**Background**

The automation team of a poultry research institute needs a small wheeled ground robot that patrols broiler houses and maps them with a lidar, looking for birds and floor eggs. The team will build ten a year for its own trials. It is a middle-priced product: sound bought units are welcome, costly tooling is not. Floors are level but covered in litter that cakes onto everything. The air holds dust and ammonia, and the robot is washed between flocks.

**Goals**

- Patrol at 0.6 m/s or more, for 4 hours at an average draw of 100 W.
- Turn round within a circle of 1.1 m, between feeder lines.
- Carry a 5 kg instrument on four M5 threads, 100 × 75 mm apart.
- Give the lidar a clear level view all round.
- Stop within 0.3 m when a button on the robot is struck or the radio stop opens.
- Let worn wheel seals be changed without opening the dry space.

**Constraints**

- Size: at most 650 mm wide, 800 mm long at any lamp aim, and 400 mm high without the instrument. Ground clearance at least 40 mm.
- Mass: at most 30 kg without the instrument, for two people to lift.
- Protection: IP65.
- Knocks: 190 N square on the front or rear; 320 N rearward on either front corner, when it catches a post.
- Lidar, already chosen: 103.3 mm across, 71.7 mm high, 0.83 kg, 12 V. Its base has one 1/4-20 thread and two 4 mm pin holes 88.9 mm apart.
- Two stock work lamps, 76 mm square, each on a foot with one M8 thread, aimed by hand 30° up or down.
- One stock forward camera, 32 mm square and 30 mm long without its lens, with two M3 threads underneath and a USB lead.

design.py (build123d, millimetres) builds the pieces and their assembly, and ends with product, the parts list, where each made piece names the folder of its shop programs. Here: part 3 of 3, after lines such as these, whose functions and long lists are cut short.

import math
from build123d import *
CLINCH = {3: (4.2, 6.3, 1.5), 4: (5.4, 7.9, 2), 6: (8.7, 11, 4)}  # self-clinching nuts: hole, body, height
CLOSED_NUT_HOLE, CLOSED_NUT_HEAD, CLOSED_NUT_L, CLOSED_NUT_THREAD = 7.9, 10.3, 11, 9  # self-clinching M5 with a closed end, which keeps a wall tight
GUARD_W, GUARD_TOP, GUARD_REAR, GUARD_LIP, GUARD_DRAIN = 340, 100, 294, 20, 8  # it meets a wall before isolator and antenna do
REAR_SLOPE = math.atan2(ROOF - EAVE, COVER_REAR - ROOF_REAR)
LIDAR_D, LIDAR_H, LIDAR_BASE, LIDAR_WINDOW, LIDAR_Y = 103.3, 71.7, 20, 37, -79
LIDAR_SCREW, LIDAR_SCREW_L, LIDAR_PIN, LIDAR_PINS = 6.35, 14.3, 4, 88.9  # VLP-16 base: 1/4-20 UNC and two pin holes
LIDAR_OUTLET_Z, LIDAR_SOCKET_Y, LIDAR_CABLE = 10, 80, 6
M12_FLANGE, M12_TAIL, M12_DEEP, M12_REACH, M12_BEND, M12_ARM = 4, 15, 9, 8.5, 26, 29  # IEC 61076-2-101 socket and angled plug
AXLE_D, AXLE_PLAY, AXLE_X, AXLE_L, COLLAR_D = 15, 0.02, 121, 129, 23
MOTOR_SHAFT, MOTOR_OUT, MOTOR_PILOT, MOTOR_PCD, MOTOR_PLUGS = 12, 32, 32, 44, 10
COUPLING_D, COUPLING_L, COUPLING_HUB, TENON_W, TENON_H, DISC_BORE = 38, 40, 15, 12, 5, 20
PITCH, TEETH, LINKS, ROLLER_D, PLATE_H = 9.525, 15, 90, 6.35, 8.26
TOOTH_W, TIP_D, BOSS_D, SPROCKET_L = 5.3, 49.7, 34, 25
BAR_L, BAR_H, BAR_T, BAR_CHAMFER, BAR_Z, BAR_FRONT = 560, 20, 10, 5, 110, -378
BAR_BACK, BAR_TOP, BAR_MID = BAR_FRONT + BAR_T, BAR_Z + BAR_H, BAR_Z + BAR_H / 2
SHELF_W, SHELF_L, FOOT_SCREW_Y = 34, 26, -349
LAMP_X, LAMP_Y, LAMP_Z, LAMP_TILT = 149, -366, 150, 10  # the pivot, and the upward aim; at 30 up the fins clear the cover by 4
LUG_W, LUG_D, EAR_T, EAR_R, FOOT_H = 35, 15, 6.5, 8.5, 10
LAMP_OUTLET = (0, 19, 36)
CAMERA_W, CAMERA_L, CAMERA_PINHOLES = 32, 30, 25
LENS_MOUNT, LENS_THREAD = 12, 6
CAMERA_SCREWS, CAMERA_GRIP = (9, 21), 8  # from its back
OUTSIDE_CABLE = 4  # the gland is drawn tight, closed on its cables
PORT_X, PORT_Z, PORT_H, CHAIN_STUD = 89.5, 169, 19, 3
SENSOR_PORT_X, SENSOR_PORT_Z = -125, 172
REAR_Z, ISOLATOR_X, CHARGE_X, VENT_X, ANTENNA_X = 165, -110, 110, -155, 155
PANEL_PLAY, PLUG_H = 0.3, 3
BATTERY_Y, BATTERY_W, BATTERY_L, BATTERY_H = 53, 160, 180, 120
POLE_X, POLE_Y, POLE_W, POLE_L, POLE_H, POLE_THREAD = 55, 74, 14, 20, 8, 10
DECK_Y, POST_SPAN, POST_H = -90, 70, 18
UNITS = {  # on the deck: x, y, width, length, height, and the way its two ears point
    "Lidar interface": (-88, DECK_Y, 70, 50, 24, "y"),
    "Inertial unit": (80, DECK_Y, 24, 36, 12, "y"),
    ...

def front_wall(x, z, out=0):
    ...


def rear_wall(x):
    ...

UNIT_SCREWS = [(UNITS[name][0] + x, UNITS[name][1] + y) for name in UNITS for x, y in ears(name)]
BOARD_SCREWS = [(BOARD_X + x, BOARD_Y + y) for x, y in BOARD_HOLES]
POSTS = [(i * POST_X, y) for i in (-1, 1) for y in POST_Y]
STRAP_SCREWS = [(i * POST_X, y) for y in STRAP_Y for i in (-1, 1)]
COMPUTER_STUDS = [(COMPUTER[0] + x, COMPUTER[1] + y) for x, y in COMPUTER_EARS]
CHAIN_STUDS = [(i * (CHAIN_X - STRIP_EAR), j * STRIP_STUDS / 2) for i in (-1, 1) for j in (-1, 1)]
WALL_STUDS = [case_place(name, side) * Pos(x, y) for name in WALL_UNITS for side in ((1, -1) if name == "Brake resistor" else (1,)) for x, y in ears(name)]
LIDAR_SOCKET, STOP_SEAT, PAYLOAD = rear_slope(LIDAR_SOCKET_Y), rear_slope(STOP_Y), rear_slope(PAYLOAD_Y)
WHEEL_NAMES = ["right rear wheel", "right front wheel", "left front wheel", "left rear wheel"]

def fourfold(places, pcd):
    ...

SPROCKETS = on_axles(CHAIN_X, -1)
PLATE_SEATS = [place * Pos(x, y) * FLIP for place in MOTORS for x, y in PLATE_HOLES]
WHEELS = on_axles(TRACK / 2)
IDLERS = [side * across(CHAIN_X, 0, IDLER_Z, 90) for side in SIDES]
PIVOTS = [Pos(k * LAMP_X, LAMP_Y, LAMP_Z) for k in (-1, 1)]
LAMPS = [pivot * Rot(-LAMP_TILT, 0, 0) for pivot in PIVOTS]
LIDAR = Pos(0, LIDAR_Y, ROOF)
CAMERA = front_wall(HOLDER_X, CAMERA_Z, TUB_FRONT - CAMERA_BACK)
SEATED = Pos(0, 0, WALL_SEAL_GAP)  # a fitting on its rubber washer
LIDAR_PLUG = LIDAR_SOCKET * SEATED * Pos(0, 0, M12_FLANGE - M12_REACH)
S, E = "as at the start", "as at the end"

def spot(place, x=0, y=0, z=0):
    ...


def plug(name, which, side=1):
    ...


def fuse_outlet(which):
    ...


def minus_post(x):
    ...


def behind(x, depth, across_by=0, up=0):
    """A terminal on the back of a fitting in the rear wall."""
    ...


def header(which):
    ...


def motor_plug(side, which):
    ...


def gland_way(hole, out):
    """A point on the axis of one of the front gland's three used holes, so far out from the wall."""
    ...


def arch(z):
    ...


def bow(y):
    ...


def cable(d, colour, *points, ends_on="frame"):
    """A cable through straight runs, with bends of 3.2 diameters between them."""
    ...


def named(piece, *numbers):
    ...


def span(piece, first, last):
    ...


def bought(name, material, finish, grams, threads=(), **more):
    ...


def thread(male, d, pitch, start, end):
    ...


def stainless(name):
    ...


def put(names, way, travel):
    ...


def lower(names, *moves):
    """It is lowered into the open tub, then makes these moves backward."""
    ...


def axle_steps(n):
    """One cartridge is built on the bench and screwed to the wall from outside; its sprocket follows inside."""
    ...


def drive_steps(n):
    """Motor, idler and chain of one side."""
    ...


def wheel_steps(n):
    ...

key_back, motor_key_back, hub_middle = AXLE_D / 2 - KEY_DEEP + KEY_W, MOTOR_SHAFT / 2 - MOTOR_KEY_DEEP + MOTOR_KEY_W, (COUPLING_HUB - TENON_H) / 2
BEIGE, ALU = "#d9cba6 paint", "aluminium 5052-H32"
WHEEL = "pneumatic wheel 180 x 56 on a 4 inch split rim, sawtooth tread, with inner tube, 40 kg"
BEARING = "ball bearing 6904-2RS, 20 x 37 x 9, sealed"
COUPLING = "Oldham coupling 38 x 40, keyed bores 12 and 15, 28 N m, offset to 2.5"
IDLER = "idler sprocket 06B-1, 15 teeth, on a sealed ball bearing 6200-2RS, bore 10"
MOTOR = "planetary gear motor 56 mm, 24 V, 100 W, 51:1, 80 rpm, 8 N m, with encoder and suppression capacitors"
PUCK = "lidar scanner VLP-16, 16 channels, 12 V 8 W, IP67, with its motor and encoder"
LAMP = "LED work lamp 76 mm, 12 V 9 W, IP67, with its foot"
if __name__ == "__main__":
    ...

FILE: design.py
    CAM = "USB camera 32 mm, 5 V 2 W, IP67, with wide lens"
    GLAND = "cable gland M32 x 1.5, nylon, IP68, with a slit six-hole insert for leads that have their plugs on"
    STOP = "one-piece emergency stop button 22 mm, 40 mm head, twist release, 2 NC, 3 A, IP67"
    BONDED = "bonded seal M6, 6.7 x 11 x 1, nitrile, 400 bar"
    ISOLATOR = "battery isolator switch 22 mm, 48 V 50 A, IP67"
    PORTS = ["sealed RJ45 panel socket M22, IP67, with cap and bead chain", "sealed USB panel socket M22, IP67, with cap and bead chain"]
    X, Y, Z, NX, NY, NZ = (1, 0, 0), (0, 1, 0), (0, 0, 1), (-1, 0, 0), (0, -1, 0), (0, 0, -1)
    slope_out = (0, math.sin(REAR_SLOPE), math.cos(REAR_SLOPE))
    slope_in = [-v for v in slope_out]
    set_thread = lambda outside, bore, z, turn=0: thread(False, 5, 0.8, *[spot(Rot(0, 0, turn), d / 2, 0, z) for d in (outside, bore)])
    rail_of = lambda x: "Right rail-1" if x > 0 else "Left rail-1"
    floor_studs, studs = len(COMPUTER_STUDS + CHAIN_STUDS), len(COMPUTER_STUDS + CHAIN_STUDS + WALL_STUDS)
    wall_thread = lambda d, length, pitch=1.5: [thread(True, d, pitch, 0, -length)]
    wall_nut = lambda d, height, grams, pitch=1.5: bought(f"locknut M{d} x {pitch}, nylon", "PA6", "black plastic", grams, [thread(False, d, pitch, 0, height)])

    product = {
        "name": "Poultry-house ground robot, four-wheel skid steer, with lidar",
        "yearly": 10,
        "pieces": {
            "Tub pan": {"folder": "tub_pan", "material": ALU, "finish": BEIGE},
            "Tub side": {"folder": "tub_side", "material": ALU, "finish": BEIGE},
            "Tub rim": {"folder": "tub_rim", "material": ALU, "finish": BEIGE},
            "Blind boss": {"folder": "blind_boss", "material": "aluminium 6061-T6", "finish": BEIGE},
            "Backing plate": {"folder": "backing_plate", "material": ALU, "finish": BEIGE},
            "Right rail": {"folder": "right_rail", "material": ALU, "finish": BEIGE},
            "Left rail": {"folder": "left_rail", "material": ALU, "finish": BEIGE},
            "Idler post": {"folder": "idler_post", "material": ALU, "finish": BEIGE},
            "Battery rib": {"folder": "battery_rib", "material": ALU, "finish": BEIGE},
            "Rear guard": {"folder": "rear_guard", "material": ALU, "finish": BEIGE},
            "Cover skin": {"folder": "cover_skin", "material": ALU, "finish": BEIGE},
            "Cover side": {"folder": "cover_side", "material": ALU, "finish": BEIGE},
            "Cover frame": {"folder": "cover_frame", "material": ALU, "finish": BEIGE},
            "Cover gasket": {"folder": "cover_gasket", "material": "foam", "finish": "black foam"},
            "Lidar plate": {"folder": "lidar_plate", "material": "aluminium 6061-T6", "finish": "aluminium"},
            "Axle": {"folder": "axle", "material": "stainless steel 420", "finish": "stainless steel"},
            "Hub": {"folder": "hub", "material": "aluminium 6061-T6", "finish": "black anodised"},
            "Axle housing": {"folder": "axle_housing", "material": "aluminium 6061-T6", "finish": "black anodised"},
            "Litter slinger": {"folder": "litter_slinger", "material": "aluminium 6061-T6", "finish": "black anodised"},
            "Motor plate": {"folder": "motor_plate", "material": ALU, "finish": "aluminium"},
            "Wear strip": {"folder": "wear_strip", "material": "acetal (POM)", "finish": "white plastic"},
            "Idler pin": {"folder": "idler_pin", "material": "stainless steel 303", "finish": "stainless steel"},
            "Battery strap": {"folder": "battery_strap", "material": ALU, "finish": "aluminium"},
            "Battery pad": {"folder": "battery_pad", "material": "foam", "finish": "black foam"},
            "Deck": {"folder": "deck", "material": ALU, "finish": "aluminium"},
            "Interface board": {"folder": "interface_board", "material": "FR4", "finish": "green"},
            "Bumper bar": {"folder": "bumper_bar", "material": "aluminium 6061-T6", "finish": "black paint"},
            "Left bracket": {"folder": "left_bracket", "material": "structural steel S355", "finish": "black paint"},
            "Right bracket": {"folder": "right_bracket", "material": "structural steel S355", "finish": "black paint"},
            "Lamp shelf": {"folder": "lamp_shelf", "material": "structural steel S355", "finish": "black paint"},
            "Camera holder": {"folder": "camera_holder", "material": "PETG", "finish": "#3c3c42 plastic"},

            "Tyre": bought(WHEEL, "rubber", "black rubber", 330),
            "Inner tube": bought(WHEEL, "butyl rubber", "black rubber", 65),
            "Outer rim": bought(WHEEL, "steel DC01", "black paint", 180),
            "Inner rim": bought(WHEEL, "steel DC01", "black paint", 180),
            "Bearing outer ring": bought(BEARING, "bearing steel 100Cr6", "bright steel", 24),
            "Bearing inner ring": bought(BEARING, "bearing steel 100Cr6", "bright steel", 13),
            "Circlip": bought("bore circlip DIN 472 37 x 1.5, groove 39 x 1.6", "spring steel", "blackened steel", 4, flexible=True),
            "Shaft seal": bought("rotary shaft seal 20 x 35 x 7, type AS, nbr", "rubber", "black rubber", 10),
            "Sprocket": bought("sprocket 06B-1, 15 teeth, bore 15, keyway 5", "steel C45", "steel", 160, [set_thread(BOSS_D, AXLE_D, SPROCKET_L / 2, turn) for turn in (0, 90)]),
            "Idler": bought(IDLER, "steel C45", "steel", 58),
            "Idler inner ring": bought(IDLER, "bearing steel 100Cr6", "bright steel", 10),
            "Chain": bought(f"roller chain 06B-1, simplex, {LINKS} pitches", "steel", "grey steel", 351),
            "Motor coupling hub": bought(COUPLING, "aluminium", "aluminium", 31, [set_thread(COUPLING_D, MOTOR_SHAFT, hub_middle)]),
            "Axle coupling hub": bought(COUPLING, "aluminium", "aluminium", 29, [set_thread(COUPLING_D, AXLE_D, hub_middle)]),
            "Coupling disc": bought(COUPLING, "acetal (POM)", "black plastic", 20),
            "Axle key": bought("parallel key DIN6885 A 5 x 5 x 36, steel C45", "steel C45", "bright steel", 6.9),
            "Hub key": bought("parallel key DIN6885 A 5 x 5 x 20, steel C45", "steel C45", "bright steel", 3.7),
            "Motor key": bought("parallel key DIN6885 A 4 x 4 x 20, steel C45", "steel C45", "bright steel", 2.4),
            "Gearbox": bought(MOTOR, "steel and zinc", "steel", 590, [thread(False, 5, 0.8, spot(place), spot(place, z=-10)) for place in fourfold([Pos()], MOTOR_PCD)]),
            "Motor": bought(MOTOR, "zinc steel", "grey zinc steel", 640),
            "Encoder": bought(MOTOR, "PA6", "black plastic", 35),
            "Motor shaft": bought(MOTOR, "steel C45", "steel", 35),
            "Lidar base": bought(PUCK, "aluminium", "aluminium", 310, [thread(False, LIDAR_SCREW, 1.27, 0, 8)]),
            "Lidar window": bought(PUCK, "PC", "#15181f plastic", 35),
            "Lidar cap": bought(PUCK, "aluminium", "aluminium", 95),
            "Lidar rotor": bought(PUCK, "aluminium", "black anodised", 390),
            "Lamp housing": bought(LAMP, "aluminium A380", "black paint", 190),
            "Lamp lens": bought(LAMP, "PC", "clear", 7),
            "Lamp optics": bought(LAMP, "PC", "#9a9892 plastic", 15),
            "Lamp LEDs": bought(LAMP, "aluminium", "#e6d27a plastic", 20),
            "Lamp foot": bought(LAMP, "aluminium A380", "black paint", 42, [thread(False, 8, 1.25, *[(0, FOOT_SCREW_Y - LAMP_Y, BAR_TOP - LAMP_Z + z) for z in (0, FOOT_H)])]),
            "Camera": bought(CAM, "aluminium", "#6e6c66 paint", 50, [thread(False, 3, 0.5, (0, -CAMERA_W / 2, z), (0, 6 - CAMERA_W / 2, z)) for z in CAMERA_SCREWS]
                             + [thread(False, LENS_MOUNT, 0.5, CAMERA_L, CAMERA_L - LENS_THREAD - 1)]),
            "Camera lens": bought(CAM, "aluminium", "black paint", 10, [thread(True, LENS_MOUNT, 0.5, 0, -LENS_THREAD)]),
            "Battery": bought("LiFePO4 battery 25.6 V 20 Ah, with protection board and thermistor", "ABS", "#23408e plastic", 4500,
                              [thread(False, 6, 1, *[(-POLE_X, POLE_Y, BATTERY_H + POLE_H - z) for z in (0, POLE_THREAD)])]),
            "Computer": bought("fanless graphics computer module, 9 to 36 V 25 W, with its own regulator", "aluminium", "black anodised", 560),
            "Motor driver": bought("two-channel motor driver, 34 V, 2 x 15 A, with encoder inputs", "aluminium", "#b0281e paint", 110),
            "Lidar interface": bought("lidar interface box, 12 V, Ethernet", "ABS", "grey plastic", 70),
            "Network switch": bought("Ethernet switch, 4 ports, 12 V 3 W", "aluminium", "#2a3a55 paint", 110),
            "Converter": bought("DC-DC converter 24 V to 12 V, 6 A", "aluminium", "aluminium", 120),
            "Inertial unit": bought("inertial measurement unit, USB, 5 V", "aluminium", "#d9731a paint", 20),
            "Radio": bought("radio bridge 2.4 GHz with remote stop relay, 12 V 4 W, external antenna", "ABS", "white plastic", 80),
            "Main fuse": bought("battery terminal fuse holder, 58 V, with a main fuse 30 A and a charge fuse 10 A", "PA6", "#b0281e plastic", 50),
            "Fuse block": bought("blade fuse block with minus bus, 32 V: 25 A, 10 A, 5 A", "PA6", "black plastic", 90),
            "Contactor": bought("two-pole changeover contactor 30 V DC 30 A, coil 12 V 2 W", "PA6", "black plastic", 90),
            "Brake resistor": bought("wirewound resistor 2.2 ohm 25 W, in an aluminium case", "aluminium", "#b8923a paint", 15),
            "Front gland": bought(GLAND, "PA6", "black plastic", 24, wall_thread(32, 11)),
            "Gland insert": bought(GLAND, "TPE", "#ddd6c0 plastic", 7),
            "Lidar socket": bought("circular panel socket M12 A, 8 pins, 30 V, 2 A, IP67, with its lead", "brass", "nickel", 19,
                                   [*wall_thread(16, M12_TAIL), thread(False, 12, 1, M12_FLANGE, M12_FLANGE - M12_DEEP)]),
            "Lidar plug": bought("circular cable plug M12 A, 8 pins, angled, 30 V, 2 A, IP67", "PA6", "black plastic", 23, [thread(True, 12, 1, 0, M12_REACH)]),
            "Network port": bought(PORTS[0], "PA6", "black plastic", 22, wall_thread(22, 16)),
            "Left bead chain": bought(PORTS[0], "stainless steel 304", "stainless steel", 1.5),
            "USB port": bought(PORTS[1], "PA6", "black plastic", 22, wall_thread(22, 16)),
            "Right bead chain": bought(PORTS[1], "stainless steel 304", "stainless steel", 1.5),
            # The left lamp stands 51 before the sensor port; an angled M12 plug needs 40 to go on.
            "Sensor port": bought("sealed 3-pin M12 panel socket for an angled plug, thread M16, IP67, with cap and strap", "PA6", "black plastic", 11, wall_thread(16, 16)),
            "Charge socket": bought("sealed 4-pin panel socket M22, 48 V 10 A, IP67, with a cap that bridges two pins", "PA6", "black plastic", 24, wall_thread(22, 16)),
            "Stop button body": bought(STOP, "PA6", "yellow plastic", 24, wall_thread(22, 13)),
            "Stop button head": bought(STOP, "PA6", "red plastic", 14),
            "Isolator": bought(ISOLATOR, "PA6", "black plastic", 55, wall_thread(22, 14)),
            "Isolator knob": bought(ISOLATOR, "PA6", "red plastic", 10),
            "Membrane vent": bought("membrane vent M12 x 1.5, IP68", "PA6", "black plastic", 3, wall_thread(12, 10)),
            "Antenna": bought("bulkhead antenna 2.4 GHz, M10, IP67", "TPE", "black plastic", 18, wall_thread(10, 12, 0.75)),
            "Front gland nut": wall_nut(32, 7, 5.5),
            "Lidar socket nut": wall_nut(16, 5, 1.3),
            "Sensor port nut": wall_nut(16, 5, 1.3),
            "Panel nut": wall_nut(22, 6, 2),
            "Vent nut": wall_nut(12, 5, 0.8),
            "Antenna nut": wall_nut(10, 4, 0.5, 0.75),
            **{f"Sealing washer M{d}": bought(f"flat sealing washer for M{d}, 1 thick, NBR", "rubber NBR", "black rubber", round(d / 60, 1)) for d in (10, 12, 16, 22, 32)},

            "Clinch stud": stainless("STUD M4x12"),
            "Closed nut": bought("self-clinching nut M5 with a closed end, stainless", "stainless steel 304", "stainless steel", 3.4, [thread(False, 5, 0.8, 0, CLOSED_NUT_THREAD)]),
            "Cover standoff": stainless("STANDOFF M6x8"),
            **{f"Clinch nut M{d}": {"bought": f"CLINCH M{d}"} for d in CLINCH},
            "Board standoff": {"bought": "STANDOFF M3x8"},
            "Deck post": bought("hexagon spacer M4 x 18 with an 8 mm stud, brass", "brass", "brass", 6.5, [thread(True, 4, 0.7, -1, -8), thread(False, 4, 0.7, POST_H, POST_H - 8)]),
            "Lidar screw": bought("button head screw 1/4-20 UNC x 9/16", "stainless steel 304", "stainless steel", 5, [thread(True, LIDAR_SCREW, 1.27, 0, -LIDAR_SCREW_L)]),
            **{name: bought("shaft end washer M6, 20 x 4, stainless", "stainless steel 304", "stainless steel", 8.9) for name in ("Hub washer", "Idler washer")},
            "Holder screw": {"bought": "ISO4762 M4x12", "finish": "blackened steel"},
            "Bonded seal ring": bought(BONDED, "zinc steel", "zinc steel", 0.32),
            "Bonded seal lip": bought(BONDED, "rubber", "black", 0.023),
            "Housing O-ring": {"bought": "ORING 46x2"},

            **{name: stainless(size) for name, size in {
                "Cover screw": "ISO7380 M6x12", "Payload screw": "ISO7380 M5x8", "Lidar pin": "ISO2338 4x12", "Housing screw": "ISO4762 M5x16", "Terminal screw": "ISO4017 M6x10",
                "Sprocket set screw": "ISO4026 M5x8", "Thread-locked hub screw": "ISO7380 M6x20", "Wheel bolt": "ISO4017 M6x20", "Wheel nut": "ISO7040 M6", "Idler screw": "ISO4017 M6x12",
                "Thread-locked motor screw": "ISO7380 M5x12", "Coupling set screw": "ISO4026 M5x8", "Plate washer": "ISO7089 M6", "Plate screw": "ISO4017 M6x16", "Idler clip": "DIN6799 8",
                "Stud nut": "ISO10511 M4", "Deck screw": "ISO7380 M4x8", "Unit screw": "ISO7380 M3x8", "Bracket screw": "ISO7045 M5x16", "Bar screw": "ISO10642 M5x16",
                "Foot screw": "ISO7380 M8x12", "Pivot washer": "ISO7089 M8", "Pivot bolt": "ISO4017 M8x60", "Pivot nut": "ISO7040 M8", "Camera screw": "ISO4762 M3x12"}.items()},
        },
        "bodies": {
            "frame": ["Tub pan-1"],
            **{name: [f"{part}-{n}" for part in ("Axle", "Sprocket", "Axle key", "Hub key", "Litter slinger", "Hub", "Hub washer", "Thread-locked hub screw", "Tyre", "Inner tube", "Outer rim", "Inner rim")]
               + named("Bearing inner ring", n, n + 4) + named("Sprocket set screw", 2 * n - 1, 2 * n) + span("Wheel bolt", 4 * n - 3, 4 * n) + span("Wheel nut", 4 * n - 3, 4 * n)
               + ([f"{part}-{(n + 1) // 2}" for part in ("Axle coupling hub", "Coupling disc", "Motor coupling hub", "Motor key", "Motor shaft")]
                  + named("Coupling set screw", (n + 1) // 2, (n + 5) // 2) if n % 2 else [])
               for n, name in enumerate(WHEEL_NAMES, 1)},
            **{f"{side} idler": [f"Idler-{n}"] for n, side in enumerate(("right", "left"), 1)},
            **{f"{side} lamp": [f"Lamp {part}-{n}" for part in ("housing", "lens", "optics", "LEDs")] for n, side in enumerate(("left", "right"), 1)},
            "lidar rotor": ["Lidar rotor-1"],
            "stop button": ["Stop button head-1"],
            "isolator knob": ["Isolator knob-1"],
        },
        "joins": [
            # The outer seams of tub and cover and the blind bosses are TIG welded all round, to be watertight.
            *[[a, b, "weld"] for a, b in [("Tub side-1", "Tub pan-1"), ("Tub side-2", "Tub pan-1"), ("Lamp shelf-1", "Left bracket-1"), ("Lamp shelf-2", "Right bracket-1"),
                                          ("Tub rim-1", "Tub pan-1"), ("Tub rim-1", "Tub side-1"), ("Tub rim-1", "Tub side-2"), ("Cover side-1", "Cover skin-1"), ("Cover side-2", "Cover skin-1"),
                                          ("Cover frame-1", "Cover skin-1"), ("Cover frame-1", "Cover side-1"), ("Cover frame-1", "Cover side-2")]],
            ["Cover gasket-1", "Tub rim-1", "glue"], ["Lidar plate-1", "Cover skin-1", "glue"],
            # Each bead chain is riveted to its cap and hooked to its socket
            ["Left bead chain-1", "Network port-1", "press"], ["Right bead chain-1", "USB port-1", "press"],
            ["Lidar window-1", "Lidar base-1", "glue"], ["Lidar cap-1", "Lidar window-1", "glue"],
            *[[f"Lamp {part}-{n}", f"Lamp housing-{n}", "glue"] for part in ("lens", "optics", "LEDs") for n in (1, 2)],

            *[[f"Battery pad-{n}", seat, "glue"] for n, seat in enumerate(["Tub pan-1"] * 2 + named("Battery strap", 1, 2) + ["Battery rib-1"], 1)],
            *[[name, "Tub pan-1", "weld"] for name in span("Blind boss", 1, 4) + named("Idler post", 1, 2) + named("Battery rib", 1, 2) + ["Right rail-1", "Left rail-1", "Rear guard-1", "Backing plate-1"]],
            *[["Backing plate-1", f"Tub side-{n}", "weld"] for n in (1, 2)],  # it is welded to the blind bosses too, across their play
            *[[name, "Tub pan-1", "press"] for name in span("Clinch stud", 1, studs)],
            *[[name, "Tub rim-1", "press"] for name in span("Cover standoff", 1, 8)],
            *[[f"Closed nut-{n}", "Tub side-1" if n <= 6 else "Tub side-2" if n <= 12 else "Cover skin-1", "press"] for n in range(1, 17)],
            *[[f"Clinch nut M6-{n}", rail_of(place.position.X), "press"] for n, place in enumerate(PLATE_SEATS, 1)],
            *[[f"Clinch nut M4-{n}", rail_of(x), "press"] for n, (x, _) in enumerate(STRAP_SCREWS + POSTS, 1)],
            *[[name, "Deck-1", "press"] for name in span("Clinch nut M3", 1, len(UNIT_SCREWS)) + span("Board standoff", 1, 4)],
            *[[f"Lidar pin-{n}", "Lidar plate-1", "press"] for n in (1, 2)],
            *[join for n in range(1, 5) for join in (
                [f"Shaft seal-{n}", f"Axle housing-{n}", "press"], [f"Circlip-{n}", f"Axle housing-{n}", "snap"], *[[ring, f"Axle-{n}", "press"] for ring in named("Bearing inner ring", n, n + 4)])],
        ],
        "joints": [
            *[{"name": name, "type": "hinge", "on": "frame", "moves": name, "at": spot(place), "axis": X} for name, place in zip(WHEEL_NAMES, WHEELS)],
            *[{"name": f"{side} idler", "type": "hinge", "on": "frame", "moves": f"{side} idler", "at": spot(place), "axis": X} for side, place in zip(("right", "left"), IDLERS)],
            *[{"name": f"{side} lamp tilt", "type": "hinge", "on": "frame", "moves": f"{side} lamp", "at": spot(PIVOTS[n - 1]), "axis": NX, "range": [-30 - LAMP_TILT, 30 - LAMP_TILT],
               "holds_by": [f"Lamp foot-{n}", f"Lamp housing-{n}"]} for n, side in enumerate(("left", "right"), 1)],
            {"name": "lidar scan", "type": "hinge", "on": "frame", "moves": "lidar rotor", "at": spot(LIDAR), "axis": Z},
            {"name": "stop button", "type": "slide", "on": "frame", "moves": "stop button", "at": spot(STOP_SEAT), "axis": slope_in, "range": [0, 5],  # its twist to release is left out
             "holds_by": ["Stop button body-1", "Stop button head-1"]},
            {"name": "isolator", "type": "hinge", "on": "frame", "moves": "isolator knob", "at": spot(rear_wall(ISOLATOR_X)), "axis": Y, "range": [0, 90],  # from on to off
             "holds_by": ["Isolator-1", "Isolator knob-1"]},
        ],
        "couples": [
            {"follows": "right front wheel", "drive": "right rear wheel", "between": ["Sprocket-2", "Sprocket-1"], "belt": "Chain-1"},
            {"follows": "left rear wheel", "drive": "left front wheel", "between": ["Sprocket-4", "Sprocket-3"], "belt": "Chain-2"},
            {"follows": "right idler", "drive": "right rear wheel", "between": ["Idler-1", "Sprocket-1"], "belt": "Chain-1"},
            {"follows": "left idler", "drive": "left front wheel", "between": ["Idler-2", "Sprocket-3"], "belt": "Chain-2"},
        ],
        # The driver brakes the motors in service; stopped or switched off, each is shorted through its resistor. There is no holding brake.
        "drives": [
            *[{"joint": name, "by": [f"Gearbox-{n}", f"Motor shaft-{n}"], "rated": 8, "peak": 16, "speed": 480, "brake": False} for n, name in enumerate(WHEEL_NAMES[::2], 1)],
            {"joint": "lidar scan", "by": ["Lidar base-1", "Lidar rotor-1"], "rated": 0.02, "peak": 0.05, "speed": 7200},
        ],
        "rolls": {"along": NY, "wheels": [[name, f"Tyre-{n}"] for n, name in enumerate(WHEEL_NAMES, 1)], "driven_by": "right rear wheel"},
        # The payload takes the place of the four screws on the rear slope.
        "tools": [{"on": "Cover skin-1", "at": spot(PAYLOAD), "payload_kg": 5}],
        "carries": [{"on": ["Cover skin-1"], "newtons": 50}],
        # Supply rails
        #   25.6 V, 30 A: battery, main fuse on its plus post, isolator, fuse block.
        #   29.2 V, 10 A: charge socket, through its own fuse on the plus post to the battery; the robot charges with the isolator off, and is then dead.
        #   25.6 V, 25 A: fuse block, motor driver, which stays on the battery; each motor takes 5.5 A rated and 11 A at its limit, and its encoder (5 V) goes to the driver.
        #   Each motor's lead passes one pole of the contactor: pulled in, it joins the motor to the driver; dropped, to its brake resistor (8 A from full speed).
        #   25.6 V, 5 A: computer, with its own regulator; it feeds camera and inertial unit by USB (5 V) and talks to driver and board through USB serial leads at 5 V levels.
        #   12 V, 6 A: converter (fused at 10 A) to the interface board, which feeds lidar (0.7 A), switch, radio, both lamps (1.5 A, switched) and the sensor port (5 V).
        # Stop loop: 12 V, the radio's stop relay, the charge socket's cap, stop button, contactor coil, the board's watchdog transistor. Opening any of them cuts and brakes the drives.
        # The leads of battery, isolator and driver supply are single wires; each other cable holds all the cores of its unit.
        # The cover's two leads lie in loops on the battery straps, long enough to stand the cover beside the robot, and are unplugged at the deck.
        # Inside, the leads are tied to one another and to the rails, clear of chains and axles; the ties are left out
        "cables": [
            cable(4.5, "red", fuse_outlet("main"), (S, 160, S), (E, 196, E), behind(ISOLATOR_X, 40, 6)),
            cable(4.5, "red", behind(ISOLATOR_X, 40, -6), *bow(204), plug("Fuse block", "plus")),
            cable(4.5, "black", minus_post(-3), (S, 158, S), (E, 190, E), plug("Fuse block", "minus")),
            cable(3, "red", behind(CHARGE_X, 16, -5, 4), (S, 205, S), (E, 160, E), fuse_outlet("charge")),
            cable(3, "black", behind(CHARGE_X, 16, 5, 4), (S, 190, S), (E, 152, E), minus_post(4)),
            cable(4.5, "red", plug("Fuse block", "driver plus"), *bow(215), plug("Motor driver", "plus")),
            cable(4.5, "black", plug("Fuse block", "driver minus"), *bow(207), plug("Motor driver", "minus")),
            cable(5, "black", plug("Motor driver", "right motor"), *bow(209), plug("Contactor", "right in")),
            cable(5, "black", plug("Motor driver", "left motor"), *bow(201), plug("Contactor", "left in")),
            cable(5, "black", plug("Contactor", "right brake"), *bow(196), plug("Brake resistor", "leads")),
            cable(5, "black", plug("Contactor", "left brake"), *bow(190), plug("Brake resistor", "leads", -1)),
            cable(5, "black", plug("Contactor", "right motor"), (S, 177, S), (70, 171, 152), (-106, E, 126), (-106, E, E), motor_plug(0, "power")),
            cable(5, "black", plug("Contactor", "left motor"), (S, 145, S), (100, 100, 64), (100, -110, 64), (106, -140, E), (106, E, E), motor_plug(1, "power")),
            cable(4, "grey", plug("Motor driver", "right encoder"), (S, E, S), (-107, E, S), (-107, E, E), motor_plug(0, "encoder")),
            cable(4, "grey", plug("Motor driver", "left encoder"), (S, 212, S), (50, 180, 140), (120, 150, 142), (120, 100, 64), (120, E, 64), (120, E, E), motor_plug(1, "encoder")),
            cable(5, "black", plug("Fuse block", "converter"), (S, 180, S), (-120, 120, 168), (-120, -20, 168), (E, -60, 198), (E, E, 198), plug("Converter", "in")),
            cable(4, "black", plug("Fuse block", "computer"), (S, 175, S), (-104, 120, 168), (-104, -14, 168), (-114, -45, 137), (-114, -90, 137), (E, E, 137), plug("Computer", "24 V")),
            cable(3, "grey", plug("Motor driver", "computer"), (S, 165, S), (-94, 158, 166), (-94, -14, 166), (-94, -45, 137), (-94, -80, 137), (E, E, 137), plug("Computer", "driver")),
            cable(3, "orange", header("coil"), (S, S, 180), (103, -30, 167), (103, 120, 167), (E, 190, E), plug("Contactor", "coil")),
            cable(3, "orange", header("charger"), (S, S, 178), (96, -40, 172), (96, 120, 172), (E, 180, E), behind(CHARGE_X, 16, 0, -5)),
            cable(3, "black", plug("Radio", "aerial"), (S, S, 186), (S, -60, 186), (S, -20, 170), (S, 157, 170), (E, 246, E), behind(ANTENNA_X, 12)),
            cable(5, "black", plug("Converter", "out"), *arch(200), header("supply")),
            cable(4, "black", header("lidar"), *arch(190), plug("Lidar interface", "12 V")),
            cable(4, "black", header("switch"), *arch(190), plug("Network switch", "12 V")),
            cable(4, "grey", header("radio"), *arch(187), plug("Radio", "stop")),
            cable(3, "grey", header("computer"), (S, S, 184), (E, -248, 184), (E, -248, 128), (E, E, 128), plug("Computer", "board")),
            cable(3, "grey", spot(front_wall(SENSOR_PORT_X, SENSOR_PORT_Z) * SEATED, z=-16), (S, -255, S), (-90, -215, 208), (E, E, 210), header("sensor")),
            cable(4, "grey", plug("Inertial unit", "usb"), (S, S, 178), (68, -150, 178), (68, -250, 178), (E, -250, 128), (E, E, 128), plug("Computer", "inertial")),
            cable(5, "blue", plug("Lidar interface", "net"), *arch(193), plug("Network switch", "lidar")),
            cable(5, "blue", plug("Network switch", "computer"), (S, -252, S), (E, -252, 128), (E, E, 128), plug("Computer", "net")),
            cable(5, "blue", plug("Radio", "net"), *arch(193), plug("Network switch", "radio")),
            cable(5, "blue", spot(front_wall(-PORT_X, PORT_Z) * SEATED, z=-16), (S, -262, S), (E, -240, E), plug("Network switch", "port")),
            cable(4, "grey", spot(front_wall(PORT_X, PORT_Z) * SEATED, z=-16), (S, -265, S), (75, -225, 130), (E, E, 130), plug("Computer", "port")),
            cable(3, "orange", spot(STOP_SEAT * SEATED, z=-30 - PLUG_H), spot(STOP_SEAT, z=-48), (0, 160, 212), (-70, 100, 207), (-70, 60, 207), (70, 60, 207), (70, 20, 207), (E, -20, 207), (E, E, 207), header("stop")),
            cable(LIDAR_CABLE, "black", spot(LIDAR_SOCKET * SEATED, z=-M12_TAIL), spot(LIDAR_SOCKET, z=-42), (100, 70, 216), (100, 0, 216), (E, 0, 216), (E, E, 216), plug("Lidar interface", "lidar")),
            cable(LIDAR_CABLE, "black", spot(LIDAR, 0, LIDAR_D / 2 + 12, LIDAR_OUTLET_Z), (S, 10, S), spot(LIDAR_PLUG, 0, -M12_ARM - 14, M12_BEND), spot(LIDAR_PLUG, 0, -M12_ARM, M12_BEND)),
            cable(OUTSIDE_CABLE, "black", plug("Computer", "camera"), (S, S, 128), (S, -222, 128), gland_way(0, -28), gland_way(0, 39), (21, -338, 197), (E, -316, 191), (E, -316, E), spot(CAMERA)),
            cable(OUTSIDE_CABLE, "black", header("left lamp"), (S, S, 196), (-6, -215, 196), gland_way(1, -38), gland_way(1, 38), (-32, -343, 155), (-52, -344, 153), (-72, -343, 155), (-92, -341, 160), (-114, -338, 164), spot(LAMPS[0], *LAMP_OUTLET[:2], LAMP_OUTLET[2] - 14),
                  spot(LAMPS[0], *LAMP_OUTLET), ends_on="left lamp"),
            cable(OUTSIDE_CABLE, "black", header("right lamp"), (S, S, 196), (10, -215, 196), gland_way(2, -38), gland_way(2, 38), (12, -339, 130), (12, -313, 125), (56, -318, 128), (84, -344, 146), (118, -340, 163),
                  spot(LAMPS[1], *LAMP_OUTLET[:2], LAMP_OUTLET[2] - 14), spot(LAMPS[1], *LAMP_OUTLET), ends_on="right lamp"),
        ],
        # Tub, cover and brackets are powder coated once welded, with threads and seal faces masked; the gasket follows.
        # Every screw without a lock nut is set with medium thread locker, but for those of cover, battery, idlers and the plastic camera holder.
        # Each axle housing is packed with grease behind its seal, and so is the slinger's cup; a seal is changed from outside, with wheel and slinger off.
        # Each chain is laid round its sprockets and closed with its joining link; its idler is then set so that the lower run rests on the wear strip.
        # At the chain's tightest place, the middle of that run can then be lifted 10 to 12 off the strip; here it is drawn taut
        "order": [
            # Studs, nuts and standoffs are pressed in before welding, while the press can reach them.
            {"put": ["Tub pan-1"]}, put(span("Clinch stud", 1, floor_studs), NZ, 20), put(span("Clinch stud", floor_studs + 1, studs), Y, 20), put(span("Blind boss", 1, 4), Y, 30), put(["Backing plate-1"], Y, 30),
            put(named("Battery rib", 1, 2) + named("Idler post", 1, 2), Z, 160),
            *[step for n, k in ((1, 1), (2, -1)) for step in (
                {"group": f"rail {n}", "steps": [
                    {"put": [rail_of(k)]}, put(named("Clinch nut M6", 2 * n - 1, 2 * n), (k, 0, 0), 35),
                    put([f"Clinch nut M4-{m}" for m, (x, _) in enumerate(STRAP_SCREWS + POSTS, 1) if x * k > 0], NZ, 135)]},
                put([f"@rail {n}"], Z, 160))],
            *[step for n, k in ((1, 1), (2, -1)) for step in (
                {"group": f"side {n}", "steps": [{"put": named("Tub side", n)}, put(span("Closed nut", 6 * n - 5, 6 * n), (-k, 0, 0), 15)]}, put([f"@side {n}"], (k, 0, 0), 30))],
            {"group": "rim", "steps": [{"put": ["Tub rim-1"]}, put(span("Cover standoff", 1, 8), NZ, 15)]}, put(["@rim"], Z, 30), put(["Rear guard-1"], Y, 30),
            put(["Computer-1"] + named("Wear strip", 1, 2), Z, 200), put(span("Stud nut", 1, floor_studs), Z, 200),
            *[step for n in range(1, 5) for step in axle_steps(n)],
            lower(["Fuse block-1", "Motor driver-1", "Contactor-1"], (0, -15, 0)), lower(named("Brake resistor", 1, 2), (0, -15, 0)), lower(span("Stud nut", floor_studs + 1, studs), (0, -35, 0)),
            *drive_steps(1), *drive_steps(2),
            *[step for n in range(1, 5) for step in wheel_steps(n)],
            put(["Sealing washer M32-1", "Sealing washer M16-1"] + span("Sealing washer M22", 1, 2), NY, 15),
            put(["Sealing washer M12-1", "Sealing washer M10-1"] + span("Sealing washer M22", 3, 4), Y, 15),
            put(["Front gland-1", "Gland insert-1"], NY, 30), put(["Network port-1", "Left bead chain-1"], NY, 30), put(["USB port-1", "Right bead chain-1"], NY, 30), put(["Sensor port-1"], NY, 30),
            lower(["Front gland nut-1", "Panel nut-1", "Panel nut-2", "Sensor port nut-1"], (0, 25, 0)),
            put(["Isolator-1", "Isolator knob-1"], Y, 50), put(["Charge socket-1", "Membrane vent-1", "Antenna-1"], Y, 30),
            lower(span("Panel nut", 3, 4), (0, -45, 0)), lower(["Vent nut-1", "Antenna nut-1"], (0, -20, 0)),
            put(named("Battery pad", 1, 2, 5), Z, 200), put(["Battery-1"], Z, 160), put(["Main fuse-1"], Z, 30), put(["Terminal screw-1"], Z, 30),
            *[step for n in (1, 2) for step in ({"group": f"strap {n}", "steps": [{"put": named("Battery strap", n)}, put(named("Battery pad", n + 2), NZ, 15)]}, put([f"@strap {n}"], Z, 40))],
            put(span("Deck screw", 1, 4), Z, 40), put(span("Deck post", 1, 4), Z, 100),
            {"group": "deck", "steps": [{"put": ["Deck-1"]}, put(span("Clinch nut M3", 1, len(UNIT_SCREWS)) + span("Board standoff", 1, 4), NZ, 25),
                                        put([f"{name}-1" for name in UNITS] + ["Interface board-1"], Z, 30),
                                        put(span("Unit screw", 1, len(UNIT_SCREWS + BOARD_SCREWS)), Z, 45)]},
            put(["@deck"], Z, 100), put(span("Deck screw", 5, 8), Z, 80),
            *[step for n, side in enumerate(("Left", "Right"), 1) for step in (
                {"group": f"{side} bracket", "steps": [{"put": [f"{side} bracket-1"]}, put(named("Lamp shelf", n), Z, 45)]}, put([f"@{side} bracket"], NY, 80))],
            put(span("Bracket screw", 1, 4), NY, 80), put(["Bumper bar-1"], NY, 30), put(named("Bar screw", 1, 2), NY, 30),
            *[step for n in (1, 2) for step in (
                {"group": f"lamp {n}", "steps": [{"put": [f"Lamp {part}-{n}" for part in ("foot", "housing", "lens", "optics", "LEDs")]}, put(named("Pivot washer", n), NX, 25),
                                                 put(named("Pivot bolt", n), NX, 75), put(named("Pivot nut", n), X, 25)]}, put([f"@lamp {n}"], Z, 120))],
            put(named("Foot screw", 1, 2), NZ, 35),
            {"group": "camera", "steps": [{"put": ["Camera holder-1"]}, put(["Camera-1", "Camera lens-1"], Z, 45), put(named("Camera screw", 1, 2), NZ, 40)]},
            put(["@camera"], Z, 100), put(["Holder screw-1"], NY, 25),
            put(["Cover gasket-1"], Z, 80),
            {"group": "cover", "steps": [
                {"put": ["Cover skin-1"]}, put(span("Closed nut", 13, 16), slope_in, 80), put(["Cover side-1"], X, 30), put(["Cover side-2"], NX, 30), put(["Cover frame-1"], NZ, 40),
                {"group": "lidar plate", "steps": [{"put": ["Lidar plate-1"]}, put(named("Lidar pin", 1, 2), Z, 15)]}, put(["@lidar plate"], NZ, 110),
                put([f"Lidar {part}-1" for part in ("base", "window", "cap", "rotor")], Z, 30), put(["Bonded seal ring-1", "Bonded seal lip-1"], NZ, 110), put(["Lidar screw-1"], NZ, 110),
                put(["Sealing washer M16-2", "Sealing washer M22-5"] + span("Payload screw", 1, 4), slope_out, 15),
                put(["Lidar socket-1"], slope_out, 30), put(["Stop button body-1", "Stop button head-1"], slope_out, 50),
                put(["Lidar socket nut-1", "Panel nut-5"], slope_in, 70), put(["Lidar plug-1"], slope_out, 20)]},
            put(["@cover"], Z, 110), put(span("Cover screw", 1, 8), Z, 90),
        ],
        "show": [
            {"move": {"left lamp tilt": -32, "right lamp tilt": -32}, "seconds": 0.8},
            {"light": True, "move": {"left lamp tilt": 0, "right lamp tilt": 0, "lidar scan": 720}, "seconds": 0.8},
            {"move": {"right rear wheel": 480, "left front wheel": 480, "lidar scan": 2520}, "seconds": 2},
            {"move": {"lidar scan": 3240}, "seconds": 0.6},
            {"move": {"right rear wheel": 0, "left front wheel": 0, "lidar scan": 5040}, "seconds": 2},
        ],
        "spec": {"grams": 26000, "volts": 25.6, "watts": 100, "run_hours": 4, "ip": 65, "use": "vehicle, wet", "loads": [
            {"on": "Bumper bar-1", "newtons": 213, "way": Y, "at": [0, BAR_FRONT, BAR_MID]},  # all four wheels slip, with the payload
            {"on": "Bumper bar-1", "newtons": 320, "way": Y, "at": [BAR_L / 2 - BAR_CHAMFER, BAR_FRONT, BAR_MID]},  # the bar's end is caught on a post, at peak torque
            {"on": "Sprocket-1", "newtons": 700, "way": NY, "at": spot(SPROCKETS[0])},  # the chain at peak torque
            {"on": "Idler-1", "newtons": 490, "way": NZ, "at": spot(IDLERS[0])},  # and a worn chain on its idler
            {"on": "Rear guard-1", "newtons": 213, "way": NY, "at": [0, GUARD_REAR, GUARD_TOP - GUARD_LIP / 2]}]},
    }
